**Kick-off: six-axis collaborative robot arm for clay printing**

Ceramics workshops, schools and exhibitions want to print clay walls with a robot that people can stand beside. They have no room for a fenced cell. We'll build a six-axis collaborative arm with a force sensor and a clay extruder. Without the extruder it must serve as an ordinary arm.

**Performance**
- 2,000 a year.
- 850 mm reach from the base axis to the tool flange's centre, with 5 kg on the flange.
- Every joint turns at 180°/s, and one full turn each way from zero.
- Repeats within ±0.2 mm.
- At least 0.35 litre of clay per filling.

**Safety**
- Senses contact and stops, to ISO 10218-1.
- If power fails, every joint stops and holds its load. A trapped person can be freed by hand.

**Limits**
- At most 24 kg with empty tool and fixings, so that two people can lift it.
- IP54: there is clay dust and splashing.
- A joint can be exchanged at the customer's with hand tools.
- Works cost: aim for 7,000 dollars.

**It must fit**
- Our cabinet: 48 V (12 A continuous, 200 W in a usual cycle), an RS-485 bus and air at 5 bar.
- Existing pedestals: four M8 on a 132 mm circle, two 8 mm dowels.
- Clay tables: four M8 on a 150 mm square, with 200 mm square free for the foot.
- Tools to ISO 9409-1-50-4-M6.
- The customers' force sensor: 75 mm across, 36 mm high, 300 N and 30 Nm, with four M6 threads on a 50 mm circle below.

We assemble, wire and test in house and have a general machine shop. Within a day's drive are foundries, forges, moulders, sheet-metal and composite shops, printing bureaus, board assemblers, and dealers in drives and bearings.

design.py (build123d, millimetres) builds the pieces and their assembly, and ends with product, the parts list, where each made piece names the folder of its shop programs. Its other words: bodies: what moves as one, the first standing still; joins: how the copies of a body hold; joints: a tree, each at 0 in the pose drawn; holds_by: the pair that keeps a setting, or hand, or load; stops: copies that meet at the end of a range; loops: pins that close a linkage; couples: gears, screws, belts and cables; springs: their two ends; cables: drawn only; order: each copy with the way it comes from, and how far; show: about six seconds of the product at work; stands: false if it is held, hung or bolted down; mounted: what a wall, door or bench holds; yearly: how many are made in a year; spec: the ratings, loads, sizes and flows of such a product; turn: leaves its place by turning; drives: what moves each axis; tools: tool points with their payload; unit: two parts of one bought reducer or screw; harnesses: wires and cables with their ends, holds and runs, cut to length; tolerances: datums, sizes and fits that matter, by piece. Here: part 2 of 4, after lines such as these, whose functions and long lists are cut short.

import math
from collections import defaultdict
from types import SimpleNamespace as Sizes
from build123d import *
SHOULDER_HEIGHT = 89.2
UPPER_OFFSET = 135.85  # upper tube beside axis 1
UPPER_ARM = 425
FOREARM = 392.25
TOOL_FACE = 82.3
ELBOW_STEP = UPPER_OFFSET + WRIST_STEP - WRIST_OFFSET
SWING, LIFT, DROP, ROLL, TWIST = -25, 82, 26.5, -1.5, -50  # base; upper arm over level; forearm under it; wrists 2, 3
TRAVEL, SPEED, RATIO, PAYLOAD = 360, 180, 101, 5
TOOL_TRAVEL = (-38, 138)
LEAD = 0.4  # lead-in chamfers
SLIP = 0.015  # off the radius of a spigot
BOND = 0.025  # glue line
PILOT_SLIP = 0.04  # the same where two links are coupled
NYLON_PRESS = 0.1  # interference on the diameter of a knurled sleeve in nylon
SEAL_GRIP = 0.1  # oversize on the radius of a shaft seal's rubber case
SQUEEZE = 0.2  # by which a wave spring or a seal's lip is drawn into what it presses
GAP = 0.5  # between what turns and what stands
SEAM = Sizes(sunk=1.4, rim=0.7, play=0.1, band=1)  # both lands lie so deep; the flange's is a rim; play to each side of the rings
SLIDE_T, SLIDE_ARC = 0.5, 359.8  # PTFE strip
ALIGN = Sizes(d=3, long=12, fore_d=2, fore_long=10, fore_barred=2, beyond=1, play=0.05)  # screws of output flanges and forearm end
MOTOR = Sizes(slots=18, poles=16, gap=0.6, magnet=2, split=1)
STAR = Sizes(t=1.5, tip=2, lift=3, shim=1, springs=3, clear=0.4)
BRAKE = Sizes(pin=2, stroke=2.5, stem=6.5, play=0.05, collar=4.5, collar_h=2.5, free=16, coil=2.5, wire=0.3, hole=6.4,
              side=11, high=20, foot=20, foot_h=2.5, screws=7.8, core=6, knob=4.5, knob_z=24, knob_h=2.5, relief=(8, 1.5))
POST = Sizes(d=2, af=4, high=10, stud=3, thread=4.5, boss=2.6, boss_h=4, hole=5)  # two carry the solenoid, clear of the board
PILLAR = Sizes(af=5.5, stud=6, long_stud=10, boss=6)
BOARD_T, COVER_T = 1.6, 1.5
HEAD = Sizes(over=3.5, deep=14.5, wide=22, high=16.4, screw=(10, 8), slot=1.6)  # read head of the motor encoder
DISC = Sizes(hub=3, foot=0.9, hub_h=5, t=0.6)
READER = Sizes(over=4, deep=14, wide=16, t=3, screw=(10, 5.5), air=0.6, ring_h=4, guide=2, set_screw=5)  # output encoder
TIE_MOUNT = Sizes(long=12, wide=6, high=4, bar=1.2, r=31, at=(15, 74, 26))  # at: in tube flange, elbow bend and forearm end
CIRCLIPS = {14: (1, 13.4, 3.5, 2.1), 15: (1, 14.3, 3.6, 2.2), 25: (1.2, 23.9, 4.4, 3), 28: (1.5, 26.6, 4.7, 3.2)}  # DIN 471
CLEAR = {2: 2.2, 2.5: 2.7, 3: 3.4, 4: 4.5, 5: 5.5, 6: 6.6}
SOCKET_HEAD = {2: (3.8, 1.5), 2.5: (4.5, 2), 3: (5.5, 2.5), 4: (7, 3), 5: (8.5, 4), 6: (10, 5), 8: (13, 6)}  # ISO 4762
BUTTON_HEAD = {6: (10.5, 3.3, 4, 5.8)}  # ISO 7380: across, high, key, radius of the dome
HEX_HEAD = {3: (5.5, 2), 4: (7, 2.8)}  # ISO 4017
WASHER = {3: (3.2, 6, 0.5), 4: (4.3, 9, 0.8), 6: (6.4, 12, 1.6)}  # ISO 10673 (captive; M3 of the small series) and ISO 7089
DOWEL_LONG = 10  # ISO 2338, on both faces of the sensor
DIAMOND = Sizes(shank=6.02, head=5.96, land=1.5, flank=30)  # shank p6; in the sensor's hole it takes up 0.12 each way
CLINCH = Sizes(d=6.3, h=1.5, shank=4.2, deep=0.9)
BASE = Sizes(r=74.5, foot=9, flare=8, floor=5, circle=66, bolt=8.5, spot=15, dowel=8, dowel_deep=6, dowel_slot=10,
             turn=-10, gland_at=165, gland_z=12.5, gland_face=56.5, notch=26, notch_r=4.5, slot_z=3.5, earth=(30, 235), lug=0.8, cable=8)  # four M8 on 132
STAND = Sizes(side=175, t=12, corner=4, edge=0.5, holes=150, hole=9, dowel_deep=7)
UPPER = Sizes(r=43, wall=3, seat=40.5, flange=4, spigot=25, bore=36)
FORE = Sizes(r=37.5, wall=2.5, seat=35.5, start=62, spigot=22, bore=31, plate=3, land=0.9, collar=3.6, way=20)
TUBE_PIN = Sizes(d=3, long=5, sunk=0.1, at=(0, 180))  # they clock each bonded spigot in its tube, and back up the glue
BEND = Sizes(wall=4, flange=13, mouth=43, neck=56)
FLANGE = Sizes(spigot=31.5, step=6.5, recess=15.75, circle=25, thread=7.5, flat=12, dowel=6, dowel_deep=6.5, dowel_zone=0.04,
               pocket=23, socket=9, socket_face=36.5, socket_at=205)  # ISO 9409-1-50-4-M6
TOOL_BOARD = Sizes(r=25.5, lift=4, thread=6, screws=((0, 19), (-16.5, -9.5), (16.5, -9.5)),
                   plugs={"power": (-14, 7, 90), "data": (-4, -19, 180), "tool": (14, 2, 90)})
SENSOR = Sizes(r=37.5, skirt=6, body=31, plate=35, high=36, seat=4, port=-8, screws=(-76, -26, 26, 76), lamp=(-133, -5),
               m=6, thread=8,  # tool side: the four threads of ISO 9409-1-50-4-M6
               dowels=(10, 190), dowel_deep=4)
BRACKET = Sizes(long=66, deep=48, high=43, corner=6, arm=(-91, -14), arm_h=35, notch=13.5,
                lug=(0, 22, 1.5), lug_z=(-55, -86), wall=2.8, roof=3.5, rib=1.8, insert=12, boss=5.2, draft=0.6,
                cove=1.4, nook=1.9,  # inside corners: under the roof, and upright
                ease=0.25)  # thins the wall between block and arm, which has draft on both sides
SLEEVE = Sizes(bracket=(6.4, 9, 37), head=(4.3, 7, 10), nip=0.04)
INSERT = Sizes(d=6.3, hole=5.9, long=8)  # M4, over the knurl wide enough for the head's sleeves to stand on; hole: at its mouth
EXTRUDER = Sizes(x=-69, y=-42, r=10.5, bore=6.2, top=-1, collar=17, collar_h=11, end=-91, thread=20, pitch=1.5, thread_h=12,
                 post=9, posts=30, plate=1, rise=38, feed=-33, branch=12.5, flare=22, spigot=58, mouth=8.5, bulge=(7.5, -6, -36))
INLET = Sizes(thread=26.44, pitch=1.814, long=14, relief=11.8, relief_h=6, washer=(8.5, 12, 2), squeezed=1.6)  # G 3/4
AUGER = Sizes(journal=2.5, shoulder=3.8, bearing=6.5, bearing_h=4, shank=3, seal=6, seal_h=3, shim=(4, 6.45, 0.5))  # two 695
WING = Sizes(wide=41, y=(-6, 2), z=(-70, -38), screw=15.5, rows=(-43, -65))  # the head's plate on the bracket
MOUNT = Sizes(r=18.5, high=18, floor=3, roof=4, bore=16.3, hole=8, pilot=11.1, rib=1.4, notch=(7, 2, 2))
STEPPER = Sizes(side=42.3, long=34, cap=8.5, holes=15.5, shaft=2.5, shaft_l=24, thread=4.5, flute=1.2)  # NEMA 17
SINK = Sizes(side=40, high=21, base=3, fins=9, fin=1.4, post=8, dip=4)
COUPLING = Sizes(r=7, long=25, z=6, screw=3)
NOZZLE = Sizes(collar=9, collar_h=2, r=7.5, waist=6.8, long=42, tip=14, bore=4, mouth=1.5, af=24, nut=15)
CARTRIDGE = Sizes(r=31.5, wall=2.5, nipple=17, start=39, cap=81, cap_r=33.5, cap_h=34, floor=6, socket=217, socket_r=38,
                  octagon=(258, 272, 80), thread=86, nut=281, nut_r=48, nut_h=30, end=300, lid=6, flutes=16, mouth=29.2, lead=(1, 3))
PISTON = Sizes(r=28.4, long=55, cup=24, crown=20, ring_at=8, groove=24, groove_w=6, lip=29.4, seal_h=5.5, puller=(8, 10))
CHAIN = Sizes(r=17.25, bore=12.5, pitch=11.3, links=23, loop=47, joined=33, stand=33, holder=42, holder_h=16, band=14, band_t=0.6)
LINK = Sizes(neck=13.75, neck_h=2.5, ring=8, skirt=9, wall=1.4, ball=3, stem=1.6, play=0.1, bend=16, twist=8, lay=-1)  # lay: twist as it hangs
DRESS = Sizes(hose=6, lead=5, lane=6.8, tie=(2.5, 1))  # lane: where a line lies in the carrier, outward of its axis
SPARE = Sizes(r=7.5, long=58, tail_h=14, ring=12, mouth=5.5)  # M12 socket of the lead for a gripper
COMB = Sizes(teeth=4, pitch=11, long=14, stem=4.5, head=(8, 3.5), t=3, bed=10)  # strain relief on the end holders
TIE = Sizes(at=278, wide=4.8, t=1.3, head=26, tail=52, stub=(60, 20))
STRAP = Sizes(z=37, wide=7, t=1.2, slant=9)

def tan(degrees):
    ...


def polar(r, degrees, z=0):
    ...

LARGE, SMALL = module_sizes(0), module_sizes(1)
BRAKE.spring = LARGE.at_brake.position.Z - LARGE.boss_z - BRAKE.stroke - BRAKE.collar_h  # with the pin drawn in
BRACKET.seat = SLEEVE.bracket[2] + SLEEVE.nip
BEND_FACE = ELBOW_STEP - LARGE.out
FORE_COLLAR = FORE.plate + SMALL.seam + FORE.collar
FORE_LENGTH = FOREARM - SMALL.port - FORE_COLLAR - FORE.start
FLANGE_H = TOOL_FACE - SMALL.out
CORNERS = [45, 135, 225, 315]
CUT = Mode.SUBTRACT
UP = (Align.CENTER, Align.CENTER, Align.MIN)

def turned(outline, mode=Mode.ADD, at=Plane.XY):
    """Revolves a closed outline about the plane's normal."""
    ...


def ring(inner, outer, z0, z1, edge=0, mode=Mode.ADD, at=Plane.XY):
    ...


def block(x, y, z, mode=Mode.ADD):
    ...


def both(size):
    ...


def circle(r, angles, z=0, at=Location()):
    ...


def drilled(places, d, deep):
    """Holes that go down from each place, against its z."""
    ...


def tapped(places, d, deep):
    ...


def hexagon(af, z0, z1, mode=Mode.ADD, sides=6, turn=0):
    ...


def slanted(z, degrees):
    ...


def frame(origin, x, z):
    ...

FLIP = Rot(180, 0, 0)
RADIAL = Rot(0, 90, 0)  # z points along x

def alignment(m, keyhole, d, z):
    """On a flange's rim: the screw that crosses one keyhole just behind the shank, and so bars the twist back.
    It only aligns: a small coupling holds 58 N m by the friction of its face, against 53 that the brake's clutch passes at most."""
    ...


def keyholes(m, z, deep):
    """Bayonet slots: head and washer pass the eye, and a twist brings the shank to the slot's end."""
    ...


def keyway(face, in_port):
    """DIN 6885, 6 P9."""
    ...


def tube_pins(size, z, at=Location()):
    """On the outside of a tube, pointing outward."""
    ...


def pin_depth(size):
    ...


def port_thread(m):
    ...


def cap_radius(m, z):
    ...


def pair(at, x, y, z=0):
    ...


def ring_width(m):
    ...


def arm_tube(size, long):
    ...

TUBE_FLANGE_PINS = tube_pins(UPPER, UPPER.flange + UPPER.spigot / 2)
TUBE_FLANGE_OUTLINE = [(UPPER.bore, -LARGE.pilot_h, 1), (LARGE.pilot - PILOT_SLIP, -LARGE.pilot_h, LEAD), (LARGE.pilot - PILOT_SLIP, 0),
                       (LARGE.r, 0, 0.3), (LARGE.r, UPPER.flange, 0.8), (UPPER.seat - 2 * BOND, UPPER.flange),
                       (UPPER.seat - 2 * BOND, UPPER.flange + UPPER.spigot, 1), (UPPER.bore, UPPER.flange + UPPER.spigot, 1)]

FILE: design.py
def make_tube_flange():
    with BuildPart() as part:
        turned(TUBE_FLANGE_OUTLINE)
        drilled(circle(LARGE.ring, LARGE.port_holes, UPPER.flange), CLEAR[LARGE.m], UPPER.flange)
        drilled(TUBE_FLANGE_PINS, TUBE_PIN.d, pin_depth(UPPER))
        keyway(Pos(), False)
    return part.part


def bend_form(wall):
    """A quarter turn that narrows from the elbow's flange to the forearm; back and throat are quarter ellipses."""
    sections = []
    for turn in (0, 22.5, 45, 67.5, 90):
        cos, sin, _ = polar(1, turn)
        back = Vector(FORE.start - (FORE.start + LARGE.r) * cos, 0, BEND_FACE - (BEND_FACE + FORE.r) * sin)
        throat = Vector(FORE.start - (FORE.start - LARGE.r) * cos, 0, BEND_FACE - (BEND_FACE - FORE.r) * sin)
        across = back - throat
        with BuildSketch(Plane((back + throat) / 2, across, Vector(0, 1, 0).cross(across)), mode=Mode.PRIVATE) as section:
            Circle(across.length / 2 - wall)
        sections.append(section.sketch)
    with BuildPart() as form:
        loft(sections)
    return form.part


def bend_room(prints=1):
    with BuildPart() as room:
        add(bend_form(BEND.wall))
        block((-2 * LARGE.r, BEND.neck), both(4 * LARGE.r), (-LARGE.r, BEND_FACE - BEND.flange), Mode.INTERSECT)
        ring(0, BEND.mouth, BEND_FACE - BEND.flange - 1, BEND_FACE + prints)
        ring(0, FORE.bore, BEND.neck - 1, FORE.start + FORE.spigot + prints, at=Plane.YZ)
    return room.part


FORE_SPIGOT = FORE.seat - 2 * BOND
BEND_PINS = tube_pins(FORE, FORE.start + FORE.spigot / 2, RADIAL)
FOREARM_END_PINS = tube_pins(FORE, FORE_COLLAR + FORE.spigot / 2)


def make_elbow_bend():
    end = FORE.start + FORE.spigot
    with BuildPart() as part:
        add(bend_form(0))
        turned([(0, FORE.start), (FORE_SPIGOT, FORE.start), (FORE_SPIGOT, end, 0.8), (0, end)], at=Plane.YZ)
        add(bend_room(), mode=CUT)
        turned([(0, 1), (LARGE.pilot + 1 + LEAD, 1), (LARGE.pilot, -LEAD), (LARGE.pilot, -LARGE.pilot_h - GAP),
                (0, -LARGE.pilot_h - GAP)], CUT, Plane.XY.offset(BEND_FACE))
        tapped(circle(LARGE.ring, LARGE.keyholes, BEND_FACE), LARGE.m, port_thread(LARGE))
        drilled(BEND_PINS, TUBE_PIN.d, pin_depth(FORE))
        keyway(Pos(0, 0, BEND_FACE), True)
    return part.part


def make_forearm_tube():
    return arm_tube(FORE, FORE_LENGTH)


AT_ALIGNMENT = alignment(SMALL, ALIGN.fore_barred, ALIGN.fore_d, FORE.plate / 2)
FOREARM_END_OUTLINE = [(FORE.way, -SMALL.pilot_h, 1), (SMALL.pilot - PILOT_SLIP, -SMALL.pilot_h, LEAD), (SMALL.pilot - PILOT_SLIP, 0),
                       (FORE.r, 0, 0.3), (FORE.r, FORE_COLLAR, 0.3), (FORE_SPIGOT, FORE_COLLAR),
                       (FORE_SPIGOT, FORE_COLLAR + FORE.spigot, 0.8), (FORE.bore + 1, FORE_COLLAR + FORE.spigot, 0.8),
                       (FORE.bore + 1, FORE_COLLAR + 1), (FORE.way, FORE_COLLAR + 1, 1)]
FORE_GRIP = FORE.plate + FORE.land  # under the coupling's washers
FOREARM_END_GROOVES = [(SMALL.land, FORE.plate, FORE.plate + SMALL.seam),  # for the seam's rings
                       (SMALL.flange_hub, FORE_GRIP, FORE.plate + SMALL.seam - FORE.land)]  # for the screws' heads


def make_forearm_end():
    with BuildPart() as part:
        turned(FOREARM_END_OUTLINE)
        for floor, z0, z1 in FOREARM_END_GROOVES:
            ring(floor, FORE.r, z0, z1, mode=CUT)
        keyholes(SMALL, 0, FORE_GRIP)
        tapped([AT_ALIGNMENT], ALIGN.fore_d, ALIGN.fore_long + ALIGN.beyond)
        drilled(FOREARM_END_PINS, TUBE_PIN.d, pin_depth(FORE))
    return part.part


TOOL_FLOOR = FLANGE_H - FLANGE.pocket
TOOL_FLANGE_OUTLINE = [(0, FLANGE.step), (FLANGE.recess, FLANGE.step), (FLANGE.recess, 0, 0.5), (FLANGE.spigot, 0, 0.8),
                       (FLANGE.spigot, FLANGE.step), (SMALL.r, FLANGE.step, 1.5), (SMALL.r, FLANGE_H, 0.3),
                       (SMALL.pilot, FLANGE_H, LEAD), (SMALL.pilot, TOOL_FLOOR), (0, TOOL_FLOOR)]
AT_SOCKET = Pos(FLANGE.socket_face, 0, FLANGE_H - FLANGE.socket) * RADIAL


def make_tool_flange():
    with BuildPart() as part:
        turned(TOOL_FLANGE_OUTLINE)
        tapped(circle(FLANGE.circle, CORNERS, at=FLIP), 6, FLANGE.thread)
        drilled([Pos(FLANGE.circle, 0, FLANGE.dowel_deep)], FLANGE.dowel, FLANGE.dowel_deep)
        drilled([Pos(FLANGE.circle, 0) * FLIP], FLANGE.dowel - 0.2, FLANGE.dowel_deep + 1)  # room for the reamer
        tapped(circle(SMALL.ring, SMALL.keyholes, FLANGE_H), SMALL.m, port_thread(SMALL))
        tapped([Pos(x, y, TOOL_FLOOR) for x, y in TOOL_BOARD.screws], 3, TOOL_BOARD.thread)
        block((FLANGE.socket_face, SMALL.r), both(SMALL.r), [FLANGE_H - FLANGE.socket + z for z in both(FLANGE.flat)], CUT)
        drilled([AT_SOCKET], 8, FLANGE.socket_face - SMALL.pilot + 1)
    return part.part


def make_tool_board():
    with BuildPart() as part:
        Cylinder(TOOL_BOARD.r, BOARD_T, align=UP)
        drilled([Pos(x, y, BOARD_T) for x, y in TOOL_BOARD.screws], 3.2, BOARD_T)
    return part.part


# ================================================================ made pieces of the extruder
AT_HEAD = Pos(EXTRUDER.x, EXTRUDER.y)
AT_FEED = Pos(0, 0, EXTRUDER.feed) * Rot(EXTRUDER.rise - 90, 0, 0)  # the cartridge's axis, from the head's
WING_SCREWS = [frame((x, WING.y[1], z), (1, 0, 0), (0, -1, 0)) for x in both(2 * WING.screw) for z in WING.rows]
WING_T = WING.y[1] - WING.y[0]
BORE_TOP = EXTRUDER.top - EXTRUDER.collar_h - 5
AUGER_BEARINGS = [EXTRUDER.top - n * AUGER.bearing_h for n in (2, 1)]
AUGER_SEAL = AUGER_BEARINGS[0] - AUGER.shim[2] - AUGER.seal_h
HEAD_SEATS = [(AUGER.bearing + LEAD, EXTRUDER.top), (AUGER.bearing, EXTRUDER.top - LEAD), (AUGER.bearing, AUGER_SEAL + AUGER.seal_h),
              (AUGER.seal, AUGER_SEAL + AUGER.seal_h), (AUGER.seal, AUGER_SEAL), (AUGER.shank + 0.3, AUGER_SEAL),
              (AUGER.shank + 0.3, BORE_TOP), (0, BORE_TOP), (0, EXTRUDER.top)]
POSTS = [Pos(x, y) for x in both(2 * EXTRUDER.post) for y in both(2 * EXTRUDER.post)]
PLATE_SCREWS = [Rot(0, 0, 45) * post for post in POSTS]
FIN_PITCH = (SINK.side - SINK.fin) / (SINK.fins - 1)
STEPPER_HOLES = [Pos(x, y) for x in both(2 * STEPPER.holes) for y in both(2 * STEPPER.holes)]
BRACKET_TOP = Plane.XY.offset(-SENSOR.high)
BRACKET_FACE = EXTRUDER.y + WING.y[1]
BRACKET_SCREWS = [Pos(polar(FLANGE.circle, a)) for a in CORNERS]
BRACKET_DOWELS = [Pos(polar(FLANGE.circle, a)) for a in SENSOR.dowels]
BRACKET_DOWEL_DEEP = DOWEL_LONG - SENSOR.dowel_deep + GAP
SLEEVE_SUNK = SLEEVE.head[2] + SLEEVE.nip - WING_T  # the head's sleeves reach into the bracket as hollow dowels


def bracket_core(mouth, roof):
    """What a core forms from below, with every corner round."""
    b = BRACKET
    with BuildSketch() as outline:
        add(mouth)
        offset(amount=-b.nook)
        offset(amount=b.nook)
    with BuildPart() as core:
        extrude(BRACKET_TOP.offset(-b.high) * outline.sketch, b.high - roof, dir=(0, 0, 1), taper=b.draft)
        fillet(core.faces().sort_by(Axis.Z)[-1].edges(), b.cove)
    return core.part


def bracket_blank():
    """Block, arm and lug, cored out from below."""
    b, (left, back), (lug_x, lug_wide, lug_proud) = BRACKET, BRACKET.arm, BRACKET.lug
    front, boss = BRACKET_FACE - 0.5, FLANGE.dowel / 2 + b.rib
    with BuildSketch() as body:
        RectangleRounded(b.long, b.deep, b.corner)
    with BuildSketch() as arm:
        Polygon((left, front), (2 * EXTRUDER.x - left, front), (-b.deep / 2, -b.deep / 2 + 1), (-b.deep / 2, -back), (left, back), align=None)
        fillet(arm.vertices(), b.wall + 1)
        with Locations(AT_HEAD):  # room for the head
            Circle(EXTRUDER.r + 0.4, mode=CUT)
    with BuildSketch() as cells:
        RectangleRounded(b.long - 2 * b.wall, b.deep - 2 * b.wall, b.corner - b.wall)
        with Locations(*BRACKET_SCREWS):
            RectangleRounded(SLEEVE.bracket[1] + 2 * b.rib, SLEEVE.bracket[1] + 2 * b.rib, b.nook, mode=CUT)
        Rectangle(b.long, b.rib, SENSOR.dowels[0], mode=CUT)
        Rectangle(b.rib, b.deep, mode=CUT)
    with BuildSketch() as upper_cells:  # they leave a boss for each dowel, with a rib to the next post
        add(cells.sketch)
        with Locations(*circle(FLANGE.circle, SENSOR.dowels)):
            Circle(boss, mode=CUT)
            Rectangle(b.rib, 2 * boss, align=(Align.MAX, Align.MIN), mode=CUT)
    with BuildSketch() as hollow:
        add(offset(arm.sketch, -b.wall, mode=Mode.PRIVATE))
        add(offset(body.sketch, -b.ease, mode=Mode.PRIVATE), mode=CUT)
        Rectangle(b.long - b.corner, 2 * b.deep, mode=CUT)
        with Locations((EXTRUDER.x, BRACKET_FACE)), GridLocations(2 * WING.screw, 0, 2, 1):  # posts for the inserts
            RectangleRounded(2 * b.boss, 2 * (b.insert + b.rib), b.rib, mode=CUT)
    with BuildPart() as part:
        extrude(BRACKET_TOP * body.sketch, b.high, dir=(0, 0, -1), taper=b.draft)
        extrude(BRACKET_TOP * arm.sketch, b.arm_h, dir=(0, 0, -1), taper=b.draft)
        with BuildSketch(Plane.XY.offset(b.lug_z[0])):
            with Locations((lug_x, -b.deep / 2)):
                Rectangle(lug_wide, 2 * lug_proud)
        extrude(amount=b.lug_z[1] - b.lug_z[0], taper=b.draft)
        for pockets, roof in ((upper_cells, b.wall), (cells, BRACKET_DOWEL_DEEP + b.wall), (hollow, b.roof)):
            for mouth in pockets.faces():
                add(bracket_core(mouth, roof), mode=CUT)
        split(bisect_by=Plane.ZX.offset(BRACKET_FACE))  # the head's seat has no draft
        with BuildSketch(Plane.XY.offset(b.lug_z[1])):  # the screws' heads lie in notches of the lower edges
            with GridLocations(2 * polar(FLANGE.circle, 45)[0], b.deep, 2, 2):
                Rectangle(b.notch, 2 * b.notch)
        extrude(amount=-SENSOR.high - b.seat - b.lug_z[1], taper=2 * b.draft, mode=CUT)
    return part.part


def branch_outline(air=0):
    """The feed branch; the cartridge screws onto its end."""
    e, start = EXTRUDER, EXTRUDER.spigot - INLET.long
    return [(0, 0), (e.r - 0.5 + air, 0), (e.branch + air, e.flare), (e.branch + air, start - INLET.relief_h - 1),
            (INLET.relief, start - INLET.relief_h), (INLET.relief, start - 1), (INLET.thread / 2, start), (INLET.thread / 2, e.spigot, 1),
            (0, e.spigot)]


def insert_rooms():
    """Tapered holes for heat-set inserts M4 behind seats for the head's sleeves, and a slot between each two that cores their post."""
    with BuildPart() as rooms:
        with BuildSketch(Plane.XZ.offset(-BRACKET_FACE)):
            with Locations((EXTRUDER.x, sum(WING.rows) / 2)), GridLocations(2 * WING.screw, 0, 2, 1):
                RectangleRounded(INSERT.d, WING.rows[0] - WING.rows[1] - SLEEVE.head[1] - 2 * BRACKET.rib, 1)
        extrude(amount=-BRACKET.insert, taper=1)
        for screw in WING_SCREWS:
            face, r = Plane(AT_HEAD * screw), INSERT.hole / 2
            turned([(0, 0), (r, 0), (r - BRACKET.insert * tan(BRACKET.draft), -BRACKET.insert), (0, -BRACKET.insert)], at=face)
            ring(0, SLEEVE.head[1] / 2 + PILOT_SLIP, -SLEEVE_SUNK, 0, at=face)
    return rooms.part


def make_extruder_bracket(stock=0):
    """With stock it is the moulding, whose cored holes are then drilled to size for sleeves and dowels."""
    with BuildPart() as part:
        add(bracket_blank())
        for places, d, deep in ((BRACKET_SCREWS, SLEEVE.bracket[1] - NYLON_PRESS, BRACKET.seat), (BRACKET_DOWELS, FLANGE.dowel, BRACKET_DOWEL_DEEP)):
            with BuildSketch(BRACKET_TOP), Locations(*places):
                Circle(d / 2 - stock)
            extrude(amount=-deep, taper=BRACKET.draft if stock else 0, mode=CUT)
        turned(branch_outline(0.4), CUT, Plane(AT_HEAD * AT_FEED))
        add(insert_rooms(), mode=CUT)
    return part.part


def make_extruder_head():
    e, neck = EXTRUDER, EXTRUDER.top - EXTRUDER.collar_h
    run_out = e.end + e.thread_h + 1.5 * e.pitch
    with BuildPart() as part:
        turned([(0, e.end), (e.thread / 2, e.end, 0.8), (e.thread / 2, run_out), (e.r, run_out),
                (e.r, BORE_TOP), (e.collar, neck), (e.collar, e.top, 1), (0, e.top)])
        turned(branch_outline(), at=Plane(AT_FEED))
        block(both(WING.wide), WING.y, WING.z)
        with Locations((0, *e.bulge[1:])):  # opposite the feed
            Sphere(e.bulge[0])
        ring(0, e.bore, e.end, BORE_TOP, mode=CUT)
        turned([(0, 0), (e.bore - 1.2, 0), (e.mouth, e.spigot), (0, e.spigot)], CUT, Plane(AT_FEED))
        turned(HEAD_SEATS, CUT)
        drilled([screw * Pos(0, 0, WING_T) for screw in WING_SCREWS], SLEEVE.head[1] - NYLON_PRESS, WING_T)
        drilled([post * Pos(0, 0, e.top) for post in POSTS + PLATE_SCREWS], 4, PILLAR.stud + 1)  # for heat-set inserts M3
    return part.part


def make_seal_plate():
    """Lies under the motor's posts, and takes the auger's thrust from the outer rings of its bearings."""
    with BuildPart() as part:
        with BuildSketch():
            Circle(EXTRUDER.collar)
            Circle(AUGER.shoulder + 0.7, mode=CUT)
            with Locations(*POSTS, *PLATE_SCREWS):
                Circle(CLEAR[3] / 2, mode=CUT)
        extrude(amount=EXTRUDER.plate)
    return part.part


def mount_blank():
    with BuildPart() as part:
        Cone(MOUNT.r, MOUNT.r + MOUNT.high * tan(1), MOUNT.high, align=UP)
        with BuildSketch(Plane.XY.offset(MOUNT.high)):
            RectangleRounded(STEPPER.side, STEPPER.side, 5)
            with PolarLocations(STEPPER.side / 2, 2, 90), GridLocations(0, FIN_PITCH, 1, SINK.fins - 3):  # the motor's flutes run on
                Rectangle(2 * STEPPER.flute, FIN_PITCH / 2, mode=CUT)
        extrude(amount=-MOUNT.roof, taper=1)
        with BuildSketch():
            with Locations((0, -MOUNT.r)):
                Rectangle(MOUNT.notch[0], 2 * MOUNT.notch[1])
        extrude(amount=MOUNT.notch[2], taper=2, mode=CUT)
    return part.part


def make_motor_mount():
    with BuildPart() as part:
        add(mount_blank())
        with BuildSketch(Plane.XY.offset(MOUNT.high)):
            Circle(MOUNT.bore)
            with PolarLocations(MOUNT.bore, 4):  # ribs that centre the motor's spigot
                SlotOverall(2 * (MOUNT.bore - MOUNT.pilot), MOUNT.rib, mode=CUT)
        extrude(amount=MOUNT.floor - MOUNT.high, taper=1, mode=CUT)
        drilled([Pos(0, 0, MOUNT.floor)], 2 * MOUNT.hole, MOUNT.floor)
        drilled([p * Pos(0, 0, MOUNT.high) for p in POSTS + STEPPER_HOLES], CLEAR[3], MOUNT.high)
    return part.part


NOZZLE_END = -NOZZLE.long - NOZZLE.tip
NOZZLE_OUTLINE = [(0, NOZZLE_END), (NOZZLE.mouth + 1.5, NOZZLE_END), (NOZZLE.waist, -NOZZLE.long), (NOZZLE.r, -NOZZLE.collar_h),
                  (NOZZLE.collar, -NOZZLE.collar_h), (NOZZLE.collar, 0), (0, 0)]


def make_nozzle():
    with BuildPart() as part:
        turned(NOZZLE_OUTLINE)
        turned([(0, 0), (NOZZLE.bore, 0), (NOZZLE.bore, -NOZZLE.long), (0, -NOZZLE.long - NOZZLE.bore / tan(59))], CUT)
        ring(0, NOZZLE.mouth, NOZZLE_END, 0, mode=CUT)
    return part.part


CARTRIDGE_FLOOR = CARTRIDGE.cap + CARTRIDGE.floor
BARREL_LENGTH = CARTRIDGE.octagon[0] - CARTRIDGE_FLOOR
BARREL_BORE = CARTRIDGE.r - CARTRIDGE.wall


def lead_in(r, z):
    """The mouth of a bore that the piston's seal enters."""
    return [(r + CARTRIDGE.lead[0], z), (r, z - CARTRIDGE.lead[1])]


def make_cartridge_barrel():
    with BuildPart() as part:
        turned([(BARREL_BORE, 0), (CARTRIDGE.r, 0), (CARTRIDGE.r, BARREL_LENGTH), *lead_in(BARREL_BORE, BARREL_LENGTH)])
    return part.part


PISTON_OUTLINE = [(0, 0), (PISTON.r, 0, 1), (PISTON.r, PISTON.long, 1), (PISTON.cup, PISTON.long, 0.5), (PISTON.cup, PISTON.crown),
                  (0, PISTON.crown)]
PISTON_GROOVE = [PISTON.ring_at + z for z in both(PISTON.groove_w)]
PISTON_STROKE = CARTRIDGE.end - PISTON.long - CARTRIDGE_FLOOR


def make_piston():
    """Parts the air from the clay: 5 bar push it with 1.3 kN."""
    with BuildPart() as part:
        turned(PISTON_OUTLINE)
        ring(PISTON.groove, PISTON.r, *PISTON_GROOVE, mode=CUT)
        tapped([Pos(0, 0, PISTON.crown)], *PISTON.puller)  # a threaded rod draws the spent piston out
    return part.part


# ================================================================ bought pieces of a module
def race_z(m):
    return m.seat - m.gear_h / 2 - 1


def make_gear_fixed_ring(m):
    z, v, r = race_z(m), m.roller, m.race + 0.05
    with BuildPart() as part:
        turned([(r, m.seat - m.gear_h), (m.gear - SLIP, m.seat - m.gear_h, 0.3), (m.gear - SLIP, m.seat - 2.5), (r, m.seat - 2.5),
                (r, z + v), (r + v, z), (r, z - v)])
        drilled(circle(m.ring, m.gear_holes, m.seat), m.m + 0.5, m.gear_h)
    return part.part


def make_gear_rollers(m):
    z, v = race_z(m), m.roller
    with BuildPart() as part:
        turned([(m.race + 0.05 + v, z), (m.race + 0.05, z + v), (m.race + 0.05 - v, z), (m.race + 0.05, z - v)])
    return part.part


def make_gear_output_ring(m):
    """The rigid toothed ring, 202 teeth, with the inner race of the crossed rollers."""
    z, v, low = race_z(m), m.roller + 0.03, m.spline_z + m.spline_h
    with BuildPart() as part:
        turned([(m.spline_pilot, m.spline_z, 0.2), (m.spline, m.spline_z, 0.3), (m.spline, low), (m.race, low), (m.race, z - v),
                (m.race - v, z), (m.race, z + v), (m.race, m.seat - 3.5), (m.mesh + 1.5, m.seat - 3.5), (m.mesh + 1.5, low),
                (m.mesh + 0.1, low), (m.mesh + 0.1, m.spline_z + 1.3), (m.spline_pilot, m.spline_z + 1.3)])
        drilled(circle(m.spline_ring, m.flange_holes, m.spline_z + 2 * m.m), m.m, 2 * m.m)
    return part.part


def make_flexspline(m):
    """The hat: a thin sleeve of 200 teeth on a diaphragm, whose rim is clamped under the fixed ring."""
    with BuildPart() as part:
        turned([(m.mesh - 0.5, m.cam_z), (m.mesh, m.cam_z), (m.mesh, m.seat - 2.5), (m.gear - SLIP, m.seat - 2.5),
                (m.gear - SLIP, m.seat, LEAD), (m.race, m.seat), (m.race, m.seat - 2), (m.mesh - 0.5, m.seat - 2)])
        drilled(circle(m.ring, m.gear_holes, m.seat), m.m + 0.5, m.gear_h)
    return part.part


def make_wave_generator(m):
    with BuildPart() as part:
        ring(m.cam_seat, m.mesh - 0.6, m.cam_z, m.cam_z + m.cam_h, 0.25)
        block((m.cam_seat - m.flat + 0.02, m.cam_seat + 1), both(m.cam_seat + 1), (m.cam_z, m.cam_z + m.cam_h))  # D bore
        for z in (m.cam_z, m.cam_z + m.cam_h - 1):  # the ball track of its thin bearing
            ring(0.78 * m.mesh, 0.9 * m.mesh, z, z + 1, mode=CUT)
    return part.part


def stator_slots(m):
    """The slots between the teeth, as a sketch at the foot of the stack."""
    with BuildSketch(Plane.XY.offset(m.stack_z), mode=Mode.PRIVATE) as slots:
        Circle(m.stator - m.yoke - 0.3)
        Circle(m.air + 1, mode=CUT)
        with PolarLocations(m.air, MOTOR.slots):
            Rectangle(m.stator, 0.16 * m.air, mode=CUT)
    return slots.sketch


def make_stator(m):
    with BuildPart() as part:
        ring(m.air, m.stator, m.stack_z, m.stack_z + m.stack, 0.2)
        extrude(stator_slots(m), m.stack, mode=CUT)
    return part.part


def make_winding(m):
    with BuildPart() as part:
        extrude(stator_slots(m), m.stack)
        for z in (m.stack_z - m.overhang, m.stack_z + m.stack):
            ring(m.air + 0.6, m.stator - m.yoke, z, z + m.overhang)
    return part.part


def make_rotor(m):
    with BuildPart() as part:
        ring(m.rotor + 0.01, m.air - MOTOR.gap, m.stack_z, m.stack_z + m.stack, 0.25)
        with Locations((0, 0, m.stack_z)), PolarLocations(m.air - MOTOR.gap, MOTOR.poles, 5):  # between the magnets
            Box(2 * MOTOR.magnet, MOTOR.split, m.stack, align=UP, mode=CUT)
    return part.part


def make_ring(inner, outer, high, edge=0):
    """Shims, washers, spacers and pins."""
    with BuildPart() as part:
        ring(inner, outer, 0, high, edge)
    return part.part


def make_flat_ring(m):
    """Stretched by 4%, it presses the slide ring onto both lands with some 7 N in all, however wide the seam turns out."""
    inner = m.land + SLIDE_T
    return make_ring(inner, inner + SEAM.band, ring_width(m))


def make_friction_plate(m):
    with BuildPart() as part:
        ring(m.tail + 0.05, m.shim, 0, STAR.shim)
        block((m.tail - m.tail_flat + 0.05, m.tail + 1), both(m.tail), (0, STAR.shim))  # D bore
    return part.part


def ball_track(m):
    """The circle of a bearing's balls, and their radius."""
    return (m.journal + m.bearing) / 2, 0.3 * (m.bearing - m.journal)


def make_bearing_inner_ring(m):
    track, ball = ball_track(m)
    with BuildPart() as part:
        ring(m.journal, m.shoulder, 0, m.bearing_h, 0.3)
        with Locations((0, 0, m.bearing_h / 2)):
            Torus(track, ball + 0.02, mode=CUT)
    return part.part


def make_bearing_outer_ring(m):
    """With the row of balls and both shields."""
    track, ball = ball_track(m)
    with BuildPart() as part:
        ring(2 * track - m.shoulder, m.bearing, 0, m.bearing_h, 0.3)
        with Locations((0, 0, m.bearing_h / 2)):
            Torus(track, ball)
        for z in (0.4, m.bearing_h - 0.7):
            ring(m.shoulder + 0.1, m.bearing - 0.5, z, z + 0.3)
    return part.part


def make_lip_seal(shaft, outer, high):
    with BuildPart() as part:
        turned([(outer + SEAL_GRIP, 0), (outer + SEAL_GRIP, high, 0.2), (shaft + 0.4, high), (shaft - 0.1, high / 3), (shaft + 0.6, high / 3),
                (shaft + 0.9, high - 0.8), (outer - 0.7, high - 0.8), (outer - 0.7, 0)])
    return part.part


def make_wave_spring(bore, outside, sheet, high):
    wave = (high + SQUEEZE - sheet) / 2
    rims = [Edge.make_spline([polar(d / 2, a, wave + polar(wave, 3 * a)[0] - SQUEEZE / 2) for a in range(0, 360, 10)], periodic=True)
            for d in (bore, outside)]
    with BuildPart() as part:
        extrude(Face.make_surface_from_curves(*rims), sheet, dir=(0, 0, 1))
    return part.part

def make_circlip(d):
    t, groove, lug, back = CIRCLIPS[d]
    with BuildPart() as part:
        with BuildSketch():
            with Locations((-0.2 * back, 0)):
                Circle(groove / 2 + 0.8 * back)
            with Locations((groove / 2, 0)):
                Rectangle(2 * lug, 2.8 * lug)
            Circle(groove / 2 + lug - 0.1, mode=Mode.INTERSECT)
            Circle(groove / 2, mode=CUT)
            with Locations((groove / 2, 0)):
                Rectangle(groove, 0.9 * lug, mode=CUT)
            with Locations(*pair(Location(), groove / 2 + 0.35 * lug, 0.9 * lug)):
                Circle(0.85, mode=CUT)
        extrude(amount=t)
    return part.part


def make_brake_solenoid():
    with BuildPart() as part:
        Box(BRAKE.side, BRAKE.side, BRAKE.high, align=UP)
        with BuildSketch():
            SlotOverall(BRAKE.foot, 5, rotation=90)
        extrude(amount=BRAKE.foot_h)
        ring(0, BRAKE.pin + 2 * BRAKE.play, 0, BRAKE.high - BRAKE.core, mode=CUT)
        ring(0, 1.4, 0, BRAKE.high, mode=CUT)
        drilled(pair(Location(), 0, BRAKE.screws, BRAKE.foot_h), CLEAR[POST.d], BRAKE.foot_h)
    return part.part


def make_brake_pin():
    """The solenoid's hardened plunger, drawn in. A knurled nut on its tail lifts it by hand."""
    with BuildPart() as part:
        ring(0, BRAKE.pin, -BRAKE.spring - BRAKE.collar_h - BRAKE.stem, BRAKE.high - BRAKE.core, LEAD)
        ring(0, 1.25, 0, BRAKE.knob_z)
        ring(0, 1, 0, BRAKE.knob_z + BRAKE.knob_h)
        ring(0, BRAKE.collar, -BRAKE.spring - BRAKE.collar_h, -BRAKE.spring)
    return part.part


def make_encoder_disc(m):
    with BuildPart() as part:
        ring(m.tail, m.tail + DISC.hub, -DISC.hub_h, 0)
        ring(m.tail, m.disc, 0, DISC.t)
        drilled([Pos(m.tail + DISC.hub, 0, -DISC.hub_h / 2) * RADIAL], 3, DISC.hub + 1)
    return part.part


def make_read_head():
    disc = DISC.foot + DISC.hub_h + DISC.t / 2
    with BuildPart() as part:
        block((0, HEAD.deep), both(HEAD.wide), (0, HEAD.high))
        chamfer(part.edges().filter_by(Axis.Z).group_by(Axis.X)[0], 4)
        block((0, HEAD.over + 1), both(HEAD.wide), [disc + z for z in both(HEAD.slot)], CUT)
        drilled(pair(Location(), *HEAD.screw, HEAD.high), CLEAR[2.5], HEAD.high)
    return part.part


def ring_screw(m, r):
    return Rot(0, 0, m.reader_at) * Pos(r, 0, READER.ring_h / 2) * RADIAL


def make_encoder_ring(m):
    with BuildPart() as part:
        ring(m.neck, m.magnet, 0, READER.ring_h)
        drilled([ring_screw(m, m.magnet)], 2, m.magnet - m.neck + 1)
    return part.part


def make_output_reader(m):
    """Its plain bearing runs on the wire tube's neck, so that reader and ring have one centre."""
    foot = -READER.t - READER.air / 3
    with BuildPart() as part:
        block((0, READER.deep), both(READER.wide), (-READER.t, 0))
        chamfer(part.edges().filter_by(Axis.Z).group_by(Axis.X)[0], 3)
        turned([(m.neck + SLIP, foot, 0.3), (m.neck + READER.guide, foot), (m.neck + READER.guide, 0), (m.neck + SLIP, 0)],
               at=Plane.XY.shift_origin((READER.over - m.magnet, 0, 0)))
        drilled(pair(Location(), *READER.screw), 2, READER.t)
    return part.part


def make_pillar(high, stud=PILLAR.stud, d=3, af=PILLAR.af, deep=PILLAR.stud + 0.5):
    with BuildPart() as part:
        hexagon(af, 0, high, turn=30)
        shank(d, stud)
        drilled([Pos(0, 0, high)], d, deep)
    return part.part


# ================================================================ screws
def shank(d, long):
    turned([(0, -long), (d / 2, -long, 0.12 * d), (d / 2, 0), (0, 0)])


def make_cap_screw(d, long):
    head, key = SOCKET_HEAD[d]
    with BuildPart() as part:
        shank(d, long)
        turned([(0, 0), (head / 2, 0), (head / 2, d, 0.1 * d), (0, d)])
        hexagon(key, 0.45 * d, d, CUT)
    return part.part


def make_button_screw(d, long):
    head, high, key, dome = BUTTON_HEAD[d]
    with BuildPart() as part:
        with Locations((0, 0, high - math.sqrt(dome ** 2 - (0.6 * key) ** 2))):
            Sphere(dome)
        ring(0, head / 2, 0, high, mode=Mode.INTERSECT)
        shank(d, long)
        hexagon(key, 0.35 * high, high, CUT)
    return part.part


def make_coupling_screw(m):
    """ISO 10644: a hexagon screw with its captive washer."""
    (af, high), (_, outside, t) = HEX_HEAD[m.m], WASHER[m.m]
    with BuildPart() as part:
        shank(m.m, m.screws[0] - t)
        ring(0, outside / 2, 0, t)
        hexagon(af, t, t + high)
    return part.part


def make_torx_screw(long):
    """ISO 14580, M3, T10."""
    with BuildPart() as part:
        shank(3, long)
        turned([(0, 0), (2.75, 0), (2.75, 2.4, 0.5), (0, 2.4)])
        with BuildSketch(Plane.XY.offset(2.4)):
            Polygon(*[polar(1 if i % 2 else 1.4, 30 * i)[:2] for i in range(12)], align=None)
        extrude(amount=-1.3, mode=CUT)
    return part.part


def make_set_screw(d, long, key):
    with BuildPart() as part:
        shank(d, long)
        hexagon(key, -1.2, 0, CUT)
    return part.part


def make_insert(d, hole, long):  # without the knurl, which melts into the hole's wall
    with BuildPart() as part:
        ring(d / 2, hole / 2, -long, 0)
    return part.part


def make_sleeve(bore, outside, long, edge=0):
    return make_ring(bore / 2, outside / 2, long, edge)


def make_clinch_nut():
    with BuildPart() as part:
        ring(1.25, CLINCH.d / 2, 0, CLINCH.h)
        ring(1.25, CLINCH.shank / 2, -CLINCH.deep, 0)
    return part.part


# ================================================================ bought fittings, sensor and extruder parts, and the cartridge's made ends
def make_cable_gland():
    with BuildPart() as part:
        turned([(0, -6), (6, -6, 0.6), (6, 7), (6.9, 7), (6.9, 19, 2.2), (0, 19)])
        hexagon(14, 0, 4.6)
        hexagon(14, 7, 14)
        ring(0, BASE.cable / 2, -6, 19, mode=CUT)
    return part.part


def make_tie_mount(flat=False):
    """Its back lies at the origin, on a face or in a bore whose axis is along z, toward -x."""
    t = TIE_MOUNT
    with BuildPart() as part:
        block((-t.high, 0 if flat else 1), both(t.wide), both(t.long))
        if not flat:
            ring(0, t.r, *both(t.long), mode=Mode.INTERSECT, at=Plane((-t.r, 0, 0), (0, 1, 0), (0, 0, 1)))
        block((t.bar - t.high, -1.4), both(t.wide), both(3.2), CUT)
    return part.part


def make_tool_socket():
    with BuildPart() as part:
        turned([(0, -9), (4, -9, LEAD), (4, 0), (5, 0), (5, 2.5, 0.3), (4, 2.5), (4, 10, LEAD), (3, 10), (3, 5), (0, 5)])
        with Locations((0, 0, 5)), Locations((0, 0), *[polar(1.8, i * 360 / 7) for i in range(7)]):
            Cylinder(0.3, 4, align=UP)
    return part.part


SENSOR_BOLTS = [FLANGE.socket_at + a for a in CORNERS]
SENSOR_SCREWS = [p * RADIAL for p in circle(SENSOR.r - 3.5, [s + a for s in (-90, 90) for a in SENSOR.screws], SENSOR.port)]
AT_SENSOR_PLUG = Rot(0, 0, -90) * Pos(SENSOR.r, 0, SENSOR.port) * RADIAL * Rot(0, 0, 50)


def make_force_sensor():
    s = SENSOR
    with BuildPart() as part:
        turned([(0, 0), (FLANGE.spigot + 0.03, 0), (FLANGE.spigot + 0.03, s.skirt, LEAD), (s.r, s.skirt, 0.8), (s.r, -s.body, 1.5),
                (s.plate - 2, -s.body), (s.plate - 2, -s.body - 1), (s.plate, -s.body - 1), (s.plate, -s.high, 0.5), (0, -s.high)])
        drilled(circle(FLANGE.circle, SENSOR_BOLTS), CLEAR[6], s.high)
        drilled(circle(FLANGE.circle, SENSOR_BOLTS, -s.seat), 11, s.high)
        drilled(circle(FLANGE.circle, [FLANGE.socket_at]) + circle(FLANGE.circle, s.dowels, s.dowel_deep - s.high), FLANGE.dowel + 0.03,
                s.dowel_deep)
        drilled(circle(FLANGE.circle, CORNERS, s.thread - s.high), s.m, s.thread)
        drilled([p * Pos(0, 0, 4) for p in SENSOR_SCREWS], 6.4, 4)
        drilled(SENSOR_SCREWS, 3, 3.2)
        drilled([AT_SENSOR_PLUG], 8, 6)
        drilled([p * RADIAL for p in circle(s.r, s.lamp[:1], s.lamp[1])], 2.5, 0.6)  # status lamp
    return part.part


def make_diamond_pin():
    """Its head is relieved along x, toward the spigot or round dowel that centres the piece, so that it only clocks it."""
    r, land, neck = DIAMOND.head / 2, DIAMOND.land / 2, DOWEL_LONG - SENSOR.dowel_deep
    ridge = land + r * tan(DIAMOND.flank)
    with BuildPart() as part:
        turned([(0, 0), (DIAMOND.shank / 2, 0, LEAD), (DIAMOND.shank / 2, neck), (r, neck), (r, DOWEL_LONG, LEAD), (0, DOWEL_LONG)])
        with BuildSketch(Plane.XY.offset(neck)):
            Circle(2 * r)
            Polygon((land, r), (-land, r), (-ridge, 0), (-land, -r), (land, -r), (ridge, 0), align=None, mode=CUT)
        extrude(amount=DOWEL_LONG, mode=CUT)
    return part.part


def make_sensor_plug():
    with BuildPart() as part:
        turned([(0, -5), (4, -5, LEAD), (4, 0), (4.8, 0), (4.8, 11, 1.5), (0, 11)])
        turned([(0, 0), (3.6, 0), (3.6, 20), (2.8, 25), (0, 25)], at=Plane(Pos(0, 0, 6) * RADIAL))
    return part.part


def make_stepper():
    s = STEPPER
    with BuildPart() as part:
        for z0, z1, corner in ((0, s.cap, 3), (s.cap, s.long - s.cap, 5), (s.long - s.cap, s.long, 3)):
            with BuildSketch(Plane.XY.offset(z0)) as outline:
                Rectangle(s.side, s.side)
                chamfer(outline.vertices(), corner)
            extrude(amount=z1 - z0)
        with PolarLocations(s.side / 2, 4), GridLocations(0, FIN_PITCH, 1, SINK.fins - 3):  # cooling flutes
            Box(2 * s.flute, FIN_PITCH / 2, s.long, align=UP, mode=CUT)
        ring(0, 11, -2, 0)
        ring(0, s.shaft + 0.03, -2, s.long - 4, mode=CUT)
        ring(0, 11.1, s.cap - 0.1, s.long - s.cap + 0.1, mode=CUT)
        drilled([p * Pos(0, 0, z) for p in STEPPER_HOLES for z in (s.thread, s.long)], 3, s.thread)
    return part.part


def make_stepper_rotor():
    with BuildPart() as part:
        ring(0, STEPPER.shaft, -STEPPER.shaft_l, STEPPER.long - 4.5, 0.3)
        ring(0, 11, STEPPER.cap, STEPPER.long - STEPPER.cap)
        block((SHAFT_FLAT, STEPPER.shaft), both(5), (-STEPPER.shaft_l, -4), CUT)
    return part.part


def make_heat_sink():
    with BuildPart() as part:
        Box(SINK.side, SINK.side, SINK.base, align=UP)
        with GridLocations(FIN_PITCH, 0, SINK.fins, 1):
            Box(SINK.fin, SINK.side, SINK.high - SINK.dip, align=UP)
        with Locations(*STEPPER_HOLES):
            Box(SINK.post, SINK.post, SINK.high, align=UP)
        with GridLocations(FIN_PITCH, SINK.side, SINK.fins - 1, 2):
            Box(FIN_PITCH - SINK.fin, 2 * STEPPER.flute, SINK.high, align=UP, mode=CUT)
        drilled([p * Pos(0, 0, SINK.high) for p in STEPPER_HOLES], CLEAR[3], SINK.high)
    return part.part


COUPLING_SCREWS = [Pos(COUPLING.r, 0, z) * RADIAL for z in (COUPLING.screw, COUPLING.long - COUPLING.screw)]
SHAFT_FLAT = STEPPER.shaft - 0.5


def make_beam_coupling():
    with BuildPart() as part:
        ring(STEPPER.shaft, COUPLING.r, 0, COUPLING.long, 0.3)
        for z in range(6, 20, 2):
            ring(COUPLING.r - 2.5, COUPLING.r, z, z + 0.6, mode=CUT)
        drilled(COUPLING_SCREWS, 3, COUPLING.r)
    return part.part


def make_auger():
    foot, pitch = EXTRUDER.end + 3, 14
    flight = BORE_TOP - 1 - foot
    with BuildPart() as part:
        with BuildSketch(Plane.XY.offset(foot), mode=Mode.PRIVATE) as section:
            SlotOverall(2 * EXTRUDER.bore - 0.6, 2 * AUGER.shank + 0.2)
        add(Solid.extrude_linear_with_rotation(section.sketch.face(), (0, 0, foot), (0, 0, flight), 180 * flight / pitch))
        ring(0, AUGER.shank, foot + flight, AUGER_BEARINGS[0])  # its shoulder bears on the inner ring
        ring(0, AUGER.journal, foot + flight, COUPLING.z + 10)
        block((SHAFT_FLAT, STEPPER.shaft), both(5), (COUPLING.z, COUPLING.z + 10), CUT)
    return part.part


def make_nozzle_nut():
    with BuildPart() as part:
        hexagon(NOZZLE.af, -2 * NOZZLE.collar_h, NOZZLE.nut - 2 * NOZZLE.collar_h)
        ring(0, 0.6 * NOZZLE.af, -2 * NOZZLE.collar_h, NOZZLE.nut - 2 * NOZZLE.collar_h, 2.5, Mode.INTERSECT)
        ring(0, EXTRUDER.thread / 2, -NOZZLE.collar_h, NOZZLE.nut, mode=CUT)
        ring(0, NOZZLE.r + 0.3, -NOZZLE.nut, 0, mode=CUT)
    return part.part


def make_cartridge_reducer():
    c, seat = CARTRIDGE, EXTRUDER.spigot + INLET.squeezed
    with BuildPart() as part:
        turned([(INLET.thread / 2 + 0.3, c.start, 0.5), (c.nipple, c.start, 2), (c.nipple, c.cap), (c.cap_r, c.cap, 1.5),
                (c.cap_r, c.cap + c.cap_h), (c.r + 0.05, c.cap + c.cap_h, 0.5), (c.r + 0.05, CARTRIDGE_FLOOR),
                (c.nipple, CARTRIDGE_FLOOR), (EXTRUDER.mouth, c.cap - 3), (EXTRUDER.mouth, seat), (INLET.washer[1], seat),
                (INLET.washer[1], EXTRUDER.spigot), (INLET.thread / 2, EXTRUDER.spigot), (INLET.thread / 2, EXTRUDER.spigot - INLET.long)])
    return part.part


def make_union_body():
    c, (z0, z1, af) = CARTRIDGE, CARTRIDGE.octagon
    with BuildPart() as part:
        ring(0, c.socket_r, c.socket, c.nut + 2, 1)
        ring(0, c.thread / 2, c.nut, c.end, 0.8)
        hexagon(af, z0, z1, sides=8)
        ring(0, c.r + 0.05, c.socket, z0, mode=CUT)
        turned([(0, z0), (0, c.end), *lead_in(c.mouth, c.end), (c.mouth, z0)], CUT)
        ring(c.r + 1.5, c.r + 5.5, c.end - 2.4, c.end, mode=CUT)  # O-ring groove
    return part.part


def make_o_ring(bore, cord):
    with BuildPart() as part:
        Torus((bore + cord) / 2, cord / 2)
    return part.part


def make_piston_seal():
    """A U-cup, open toward the air."""
    p, top = PISTON, PISTON.seal_h
    with BuildPart() as part:
        turned([(p.groove, 0), (p.r, 0), (p.lip, top - 0.5), (p.lip - 1, top), (p.r - 1.5, 2.2), (p.groove + 1.6, 2.2),
                (p.groove + 0.8, top), (p.groove - SQUEEZE, top - 0.5)])
    return part.part


def make_union_lid():
    with BuildPart() as part:
        ring(5, CARTRIDGE.thread / 2 - 0.5, 0, CARTRIDGE.lid)
        ring(5, PISTON.cup - 2, -CARTRIDGE.lid, 0)
    return part.part


def make_union_nut():
    c, top = CARTRIDGE, CARTRIDGE.nut + CARTRIDGE.nut_h
    with BuildPart() as part:
        turned([(c.thread / 2, c.nut), (c.nut_r - 1.2, c.nut, 0.8), (c.nut_r - 1.2, top, 2), (c.r + 3, top), (c.r + 3, c.end + c.lid),
                (c.thread / 2, c.end + c.lid)])
        with Locations((0, 0, c.nut - 1)), PolarLocations(c.nut_r - 0.6, c.flutes, 5):  # for the hand's grip
            Cylinder(1.8, c.nut_h + 2, align=UP, mode=CUT)
    return part.part


def make_air_fitting():
    with BuildPart() as part:
        turned([(0, -8), (5, -8, 0.5), (5, 14), (6, 14), (6, 16), (0, 16)])
        hexagon(13, 0, 11)
        ring(0, 2, -8, 16, mode=CUT)
        ring(0, 3, 2, 16, mode=CUT)
    return part.part


# ================================================================ bought pieces of the outer cable carrier
CHAIN_SPAN = (CHAIN.links - 1) * CHAIN.pitch  # holder to holder
COMB_TIP = CHAIN.holder_h / 2 + COMB.long
HOSE_LANE, SPARE_LANE = [Pos(x, -DRESS.lane) for x in both(COMB.pitch)]
COMB_BED = (CHAIN.holder - DRESS.hose) / 2 - DRESS.lane


def link_outline(z):
    """From a ball joint's centre: a neck, a ring, and a skirt that laps the next link's neck."""
    return [(LINK.neck, z + LINK.neck_h), (CHAIN.r, z + LINK.neck_h), (CHAIN.r, z + LINK.ring), (CHAIN.r - LEAD, z + LINK.skirt)]


def cable_slit(long):
    block(both(2), (-CHAIN.r, 1 - CHAIN.bore), (-CHAIN.pitch, long), CUT)


def make_carrier_link():
    """Its socket snaps onto the ball of the link before; their rings meet at 16 degrees, and so stop the bend at a radius of 40."""
    c, k = CHAIN, LINK
    floor = k.neck_h + k.wall
    with BuildPart() as part:
        turned([(c.bore, -k.neck_h), (k.neck, -k.neck_h), *link_outline(0), (c.r - k.wall, k.skirt), (c.r - k.wall, floor), (c.bore, floor)])
        block(both(2 * k.neck), both(k.wall), (k.neck_h, floor))  # web
        ring(0, k.ball + k.play + k.wall, -k.ball + 1, floor + GAP)
        ring(0, k.stem, 0, c.pitch)
        Sphere(k.ball + k.play, mode=CUT)
        with Locations((0, 0, c.pitch)):
            Sphere(k.ball)
        cable_slit(c.pitch)
    return part.part


def make_carrier_strand():
    c, (first, *between, last) = CHAIN, [(i - 0.5) * CHAIN.pitch for i in range(CHAIN.links)]
    outside = [corner for z in between for corner in (*link_outline(z), (LINK.neck, z + LINK.skirt))]
    with BuildPart() as part:
        turned([(c.bore, first), (LINK.neck, first), *outside, (LINK.neck, last), (c.bore, last)])
        with Locations((0, 0, first), (0, 0, last)):
            add(make_carrier_link())
        cable_slit(last + c.pitch)
    return part.part


HOLDER_SCREWS = [frame((x, -CHAIN.holder / 2 + 3, 0), (1, 0, 0), (0, -1, 0)) for x in both(2 * CHAIN.r + 5.5)]


def holder_bore():
    """Round one link, with a rib that catches in its neck, and flared for the links beside it."""
    c, neck, mouth, face = CHAIN, -CHAIN.pitch / 2, CHAIN.r + 2, CHAIN.holder_h / 2 + 1
    turned([(0, -face), (mouth, -face), (mouth, neck + 0.9), (c.r - 3, neck + 0.9), (c.r - 3, neck + 2.4), (c.r, neck + 2.4),
            (c.r, neck + LINK.ring), (mouth, face), (0, face)], CUT)


def make_carrier_saddle(tube):
    """The carrier's axis is z; the arm's tube lies toward +y, and the band passes through the saddle's foot."""
    c, centre = CHAIN, Plane.XY.shift_origin((0, tube + CHAIN.stand, 0))
    with BuildPart() as part:
        block(both(c.holder + 6), (0, c.holder / 2), both(c.holder_h))
        block(both(c.holder - 12), (0, c.stand + 4), both(c.holder_h + 2))
        holder_bore()
        ring(0, tube, -c.holder, c.holder, mode=CUT, at=centre)
        ring(0, tube + c.band_t, *both(c.band), mode=CUT, at=centre)
        drilled([s * Pos(0, 0, 3 - c.holder / 2) for s in HOLDER_SCREWS], 3, 8)
    return part.part


def make_carrier_clamp(comb=0):
    """comb: the way, along z, in which the teeth of an end holder point. The middle two have beds, onto which the lines are tied."""
    c, tip = CHAIN, COMB_TIP
    with BuildPart() as part:
        block(both(c.holder + 6), (-c.holder / 2, -0.4), both(c.holder_h))
        fillet(part.edges().filter_by(Axis.Z).group_by(Axis.Y)[0], 3)
        if comb:
            with BuildSketch(Plane.XZ.offset(c.holder / 2 - COMB.t)):
                with GridLocations(COMB.pitch, 0, COMB.teeth, 1):
                    with Locations((0, comb * tip / 2)):
                        Rectangle(COMB.stem, tip)
                    with Locations((0, comb * (tip - COMB.head[1] / 2))):
                        Rectangle(*COMB.head)
            extrude(amount=COMB.t)
            with Locations(HOSE_LANE, SPARE_LANE):
                block(both(COMB.stem), (DRESS.lane - c.holder / 2, -DRESS.hose / 2), (comb * (tip - COMB.bed), comb * tip))
        holder_bore()
        drilled(HOLDER_SCREWS, CLEAR[3], c.holder)
        drilled([s * Pos(0, 0, 3) for s in HOLDER_SCREWS], 6.2, 3)
    return part.part


def make_band(tube):
    with BuildPart() as part:
        ring(tube, tube + CHAIN.band_t, *both(CHAIN.band))
        block((tube + 0.2, tube + 9), both(18), both(CHAIN.band - 2))  # worm housing
        with Locations(Pos(tube + 5, 9, 0) * Rot(-90, 0, 0)):
            Cylinder(3.5, 6, align=UP)
    return part.part


def make_cable_tie():
    with BuildPart() as part:
        ring(FORE.r, FORE.r + TIE.t, *both(TIE.wide))
        block((FORE.r + 0.3, FORE.r + 6), both(7), both(TIE.wide + 3))
        block((FORE.r + 1, FORE.r + TIE.tail), both(TIE.t), both(TIE.wide))
        with Locations(Pos(FORE.r + 3, 0) * Rot(0, 0, TIE.stub[0])):
            block((0, TIE.stub[1]), both(TIE.t), both(TIE.wide))
    return part.part


def make_line_tie(bundle, bar, deep):
    """Round lines that lie side by side along z, and round the bar under them."""
    wide, t = DRESS.tie
    with BuildPart() as part:
        with BuildSketch():
            with BuildSketch(mode=Mode.PRIVATE) as held:
                SlotOverall(bundle, DRESS.hose) if bundle > DRESS.hose else Circle(bundle / 2)
                Rectangle(bar, DRESS.hose / 2 + deep, align=(Align.CENTER, Align.MAX))
            offset(held.sketch, t)
            add(held.sketch, mode=CUT)
        extrude(amount=wide / 2, both=True)
    return part.part


def make_spare_socket():
    s, tail = SPARE, DRESS.hose / 2
    with BuildPart() as part:
        turned([(0, 0), (tail, 0), (tail, s.tail_h), (s.r - 1, s.tail_h + s.r), (s.r - 1, s.long - s.ring), (0, s.long - s.ring)])
        ring(s.mouth, s.r, s.long - s.ring, s.long, LEAD)  # coupling ring
        ring(0, s.mouth - 1.5, s.long - s.ring, s.long - 2)
        drilled(circle(2.5, CORNERS, s.long), 1, s.ring / 2)
    return part.part


def make_hook_and_loop_strap():
    low, high = cap_radius(SMALL, 0), cap_radius(SMALL, SMALL.top)
    with BuildPart() as part:
        turned([(low, 0), (low + STRAP.t, 0), (high + STRAP.t, SMALL.top), (high, SMALL.top)])
        split(bisect_by=slanted(STRAP.z, STRAP.slant))
        split(bisect_by=slanted(STRAP.z + STRAP.wide, STRAP.slant), keep=Keep.BOTTOM)
    return part.part


# ================================================================ where the modules stand
def coupled(m):
    """From a module's output flange to the module whose side port it carries."""
    return frame((0, 0, -m.pair), (0, 0, 1), (1, 0, 0))


J1 = Pos(0, 0, STAND.t + SHOULDER_HEIGHT) * Rot(0, 0, 180 + SWING)
FOOT = Pos(0, 0, STAND.t) * Rot(0, 0, BASE.turn)
BASE_FLOOR = FOOT * Rot(0, 0, BASE.gland_at) * Pos(0, 0, BASE.floor)
OUT1 = FOOT * Pos(0, 0, SHOULDER_HEIGHT)
OUT2 = J1 * frame((UPPER_OFFSET, 0, 0), (0, 0, 1), (1, 0, 0))
J2 = OUT2 * Rot(0, 0, LIFT - 90)
J3 = J2 * Pos(UPPER_ARM, 0, 0) * Rot(0, 0, 180)
OUT3 = J3 * Rot(0, 0, 180 - LIFT - DROP)
ELBOW = OUT3 * Pos(0, 0, -ELBOW_STEP)
J4 = ELBOW * frame((FOREARM, 0, 0), (-1, 0, 0), (0, 0, -1))
OUT4 = J4 * Rot(0, 0, -DROP)
J5 = OUT4 * coupled(SMALL)
OUT5 = J5 * Rot(0, 0, ROLL - 90)
J6 = OUT5 * coupled(SMALL)
OUT6 = J6 * Rot(0, 0, TWIST + FLANGE.socket_at)
FACE = OUT6 * Pos(0, 0, -TOOL_FACE)
TOOL = J6 * Pos(0, 0, -TOOL_FACE) * Rot(0, 0, TWIST)
AXES = [Sizes(name=name, m=m, at=at, out=out, case=case, load=load, rotor=f"{name} rotor", pin=f"{name} brake",
              star=f"{name} clutch")
        for name, m, at, out, case, load in (  # case: the body that has the housing; load: the one on the output flange
            ("base", LARGE, J1, OUT1, "turret", "foot"), ("shoulder", LARGE, J2, OUT2, "upper arm", "turret"),
            ("elbow", LARGE, J3, OUT3, "upper arm", "forearm"), ("wrist 1", SMALL, J4, OUT4, "forearm", "inner wrist"),
            ("wrist 2", SMALL, J5, OUT5, "inner wrist", "outer wrist"), ("wrist 3", SMALL, J6, OUT6, "outer wrist", "tool"))]
LINKS = ["foot", "turret", "upper arm", "forearm", "inner wrist", "outer wrist", "tool"]
FROM_ZERO = [0, LIFT, -LIFT - DROP, -90 - DROP, ROLL - 90]  # at zero the arm lies stretched out level
# Wrist 3 and its wires bear the same travel as the others, but the extruder stands up beside the wrist: while it is fitted, the
# controller's limits for that axis lie just short of where cartridge and extruder motor would meet the wrist.
LIMITS = [[-TRAVEL - angle, TRAVEL - angle] for angle in FROM_ZERO] + [list(TOOL_TRAVEL)]

# ================================================================ copies, joins and the order of assembly
# Screws in metal are set with medium threadlocker, which also holds the keys and seals the plug, alignment and earth screws.
PLACES, BODIES, JOINS, ORDER = defaultdict(list), defaultdict(list, foot=[]), [], []


def place(piece, body, *spots):
    """Enters copies of a piece on a body, and gives their names."""
    names = [f"{piece}-{len(PLACES[piece]) + i + 1}" for i in range(len(spots))]
    PLACES[piece] += spots
    BODIES[body] += names
    return names


def spot(copy):
    piece, _, number = copy.rpartition("-")
    return PLACES[piece][int(number) - 1]


def of(i, piece):
    """The copy of a module's piece in axis i, counted from 0."""
    return f"{AXES[i].m.name} {piece}-{i % 3 + 1}"


def point(at, x=0, y=0, z=0):
    return [round(v, 4) for v in (at * Pos(x, y, z)).position]


def way(at, x=0, y=0, z=0):
    return [round(v, 7) for v in ((at * Pos(x, y, z)).position - at.position).normalized()]


def put(copies, source, travel, **more):
    return {"put": copies, "from": source, "travel": travel, **more}


def drive_in(copies, travel=60):
    """A step for screws and the like, which come in along their own axis."""
    return put(copies, way(spot(copies[0]), z=1), travel)


def in_turn(copies, count, travel):
    """Screws that stand round something, so many to a step."""
    return [drive_in(copies[i:i + count], travel) for i in range(0, len(copies), count)]
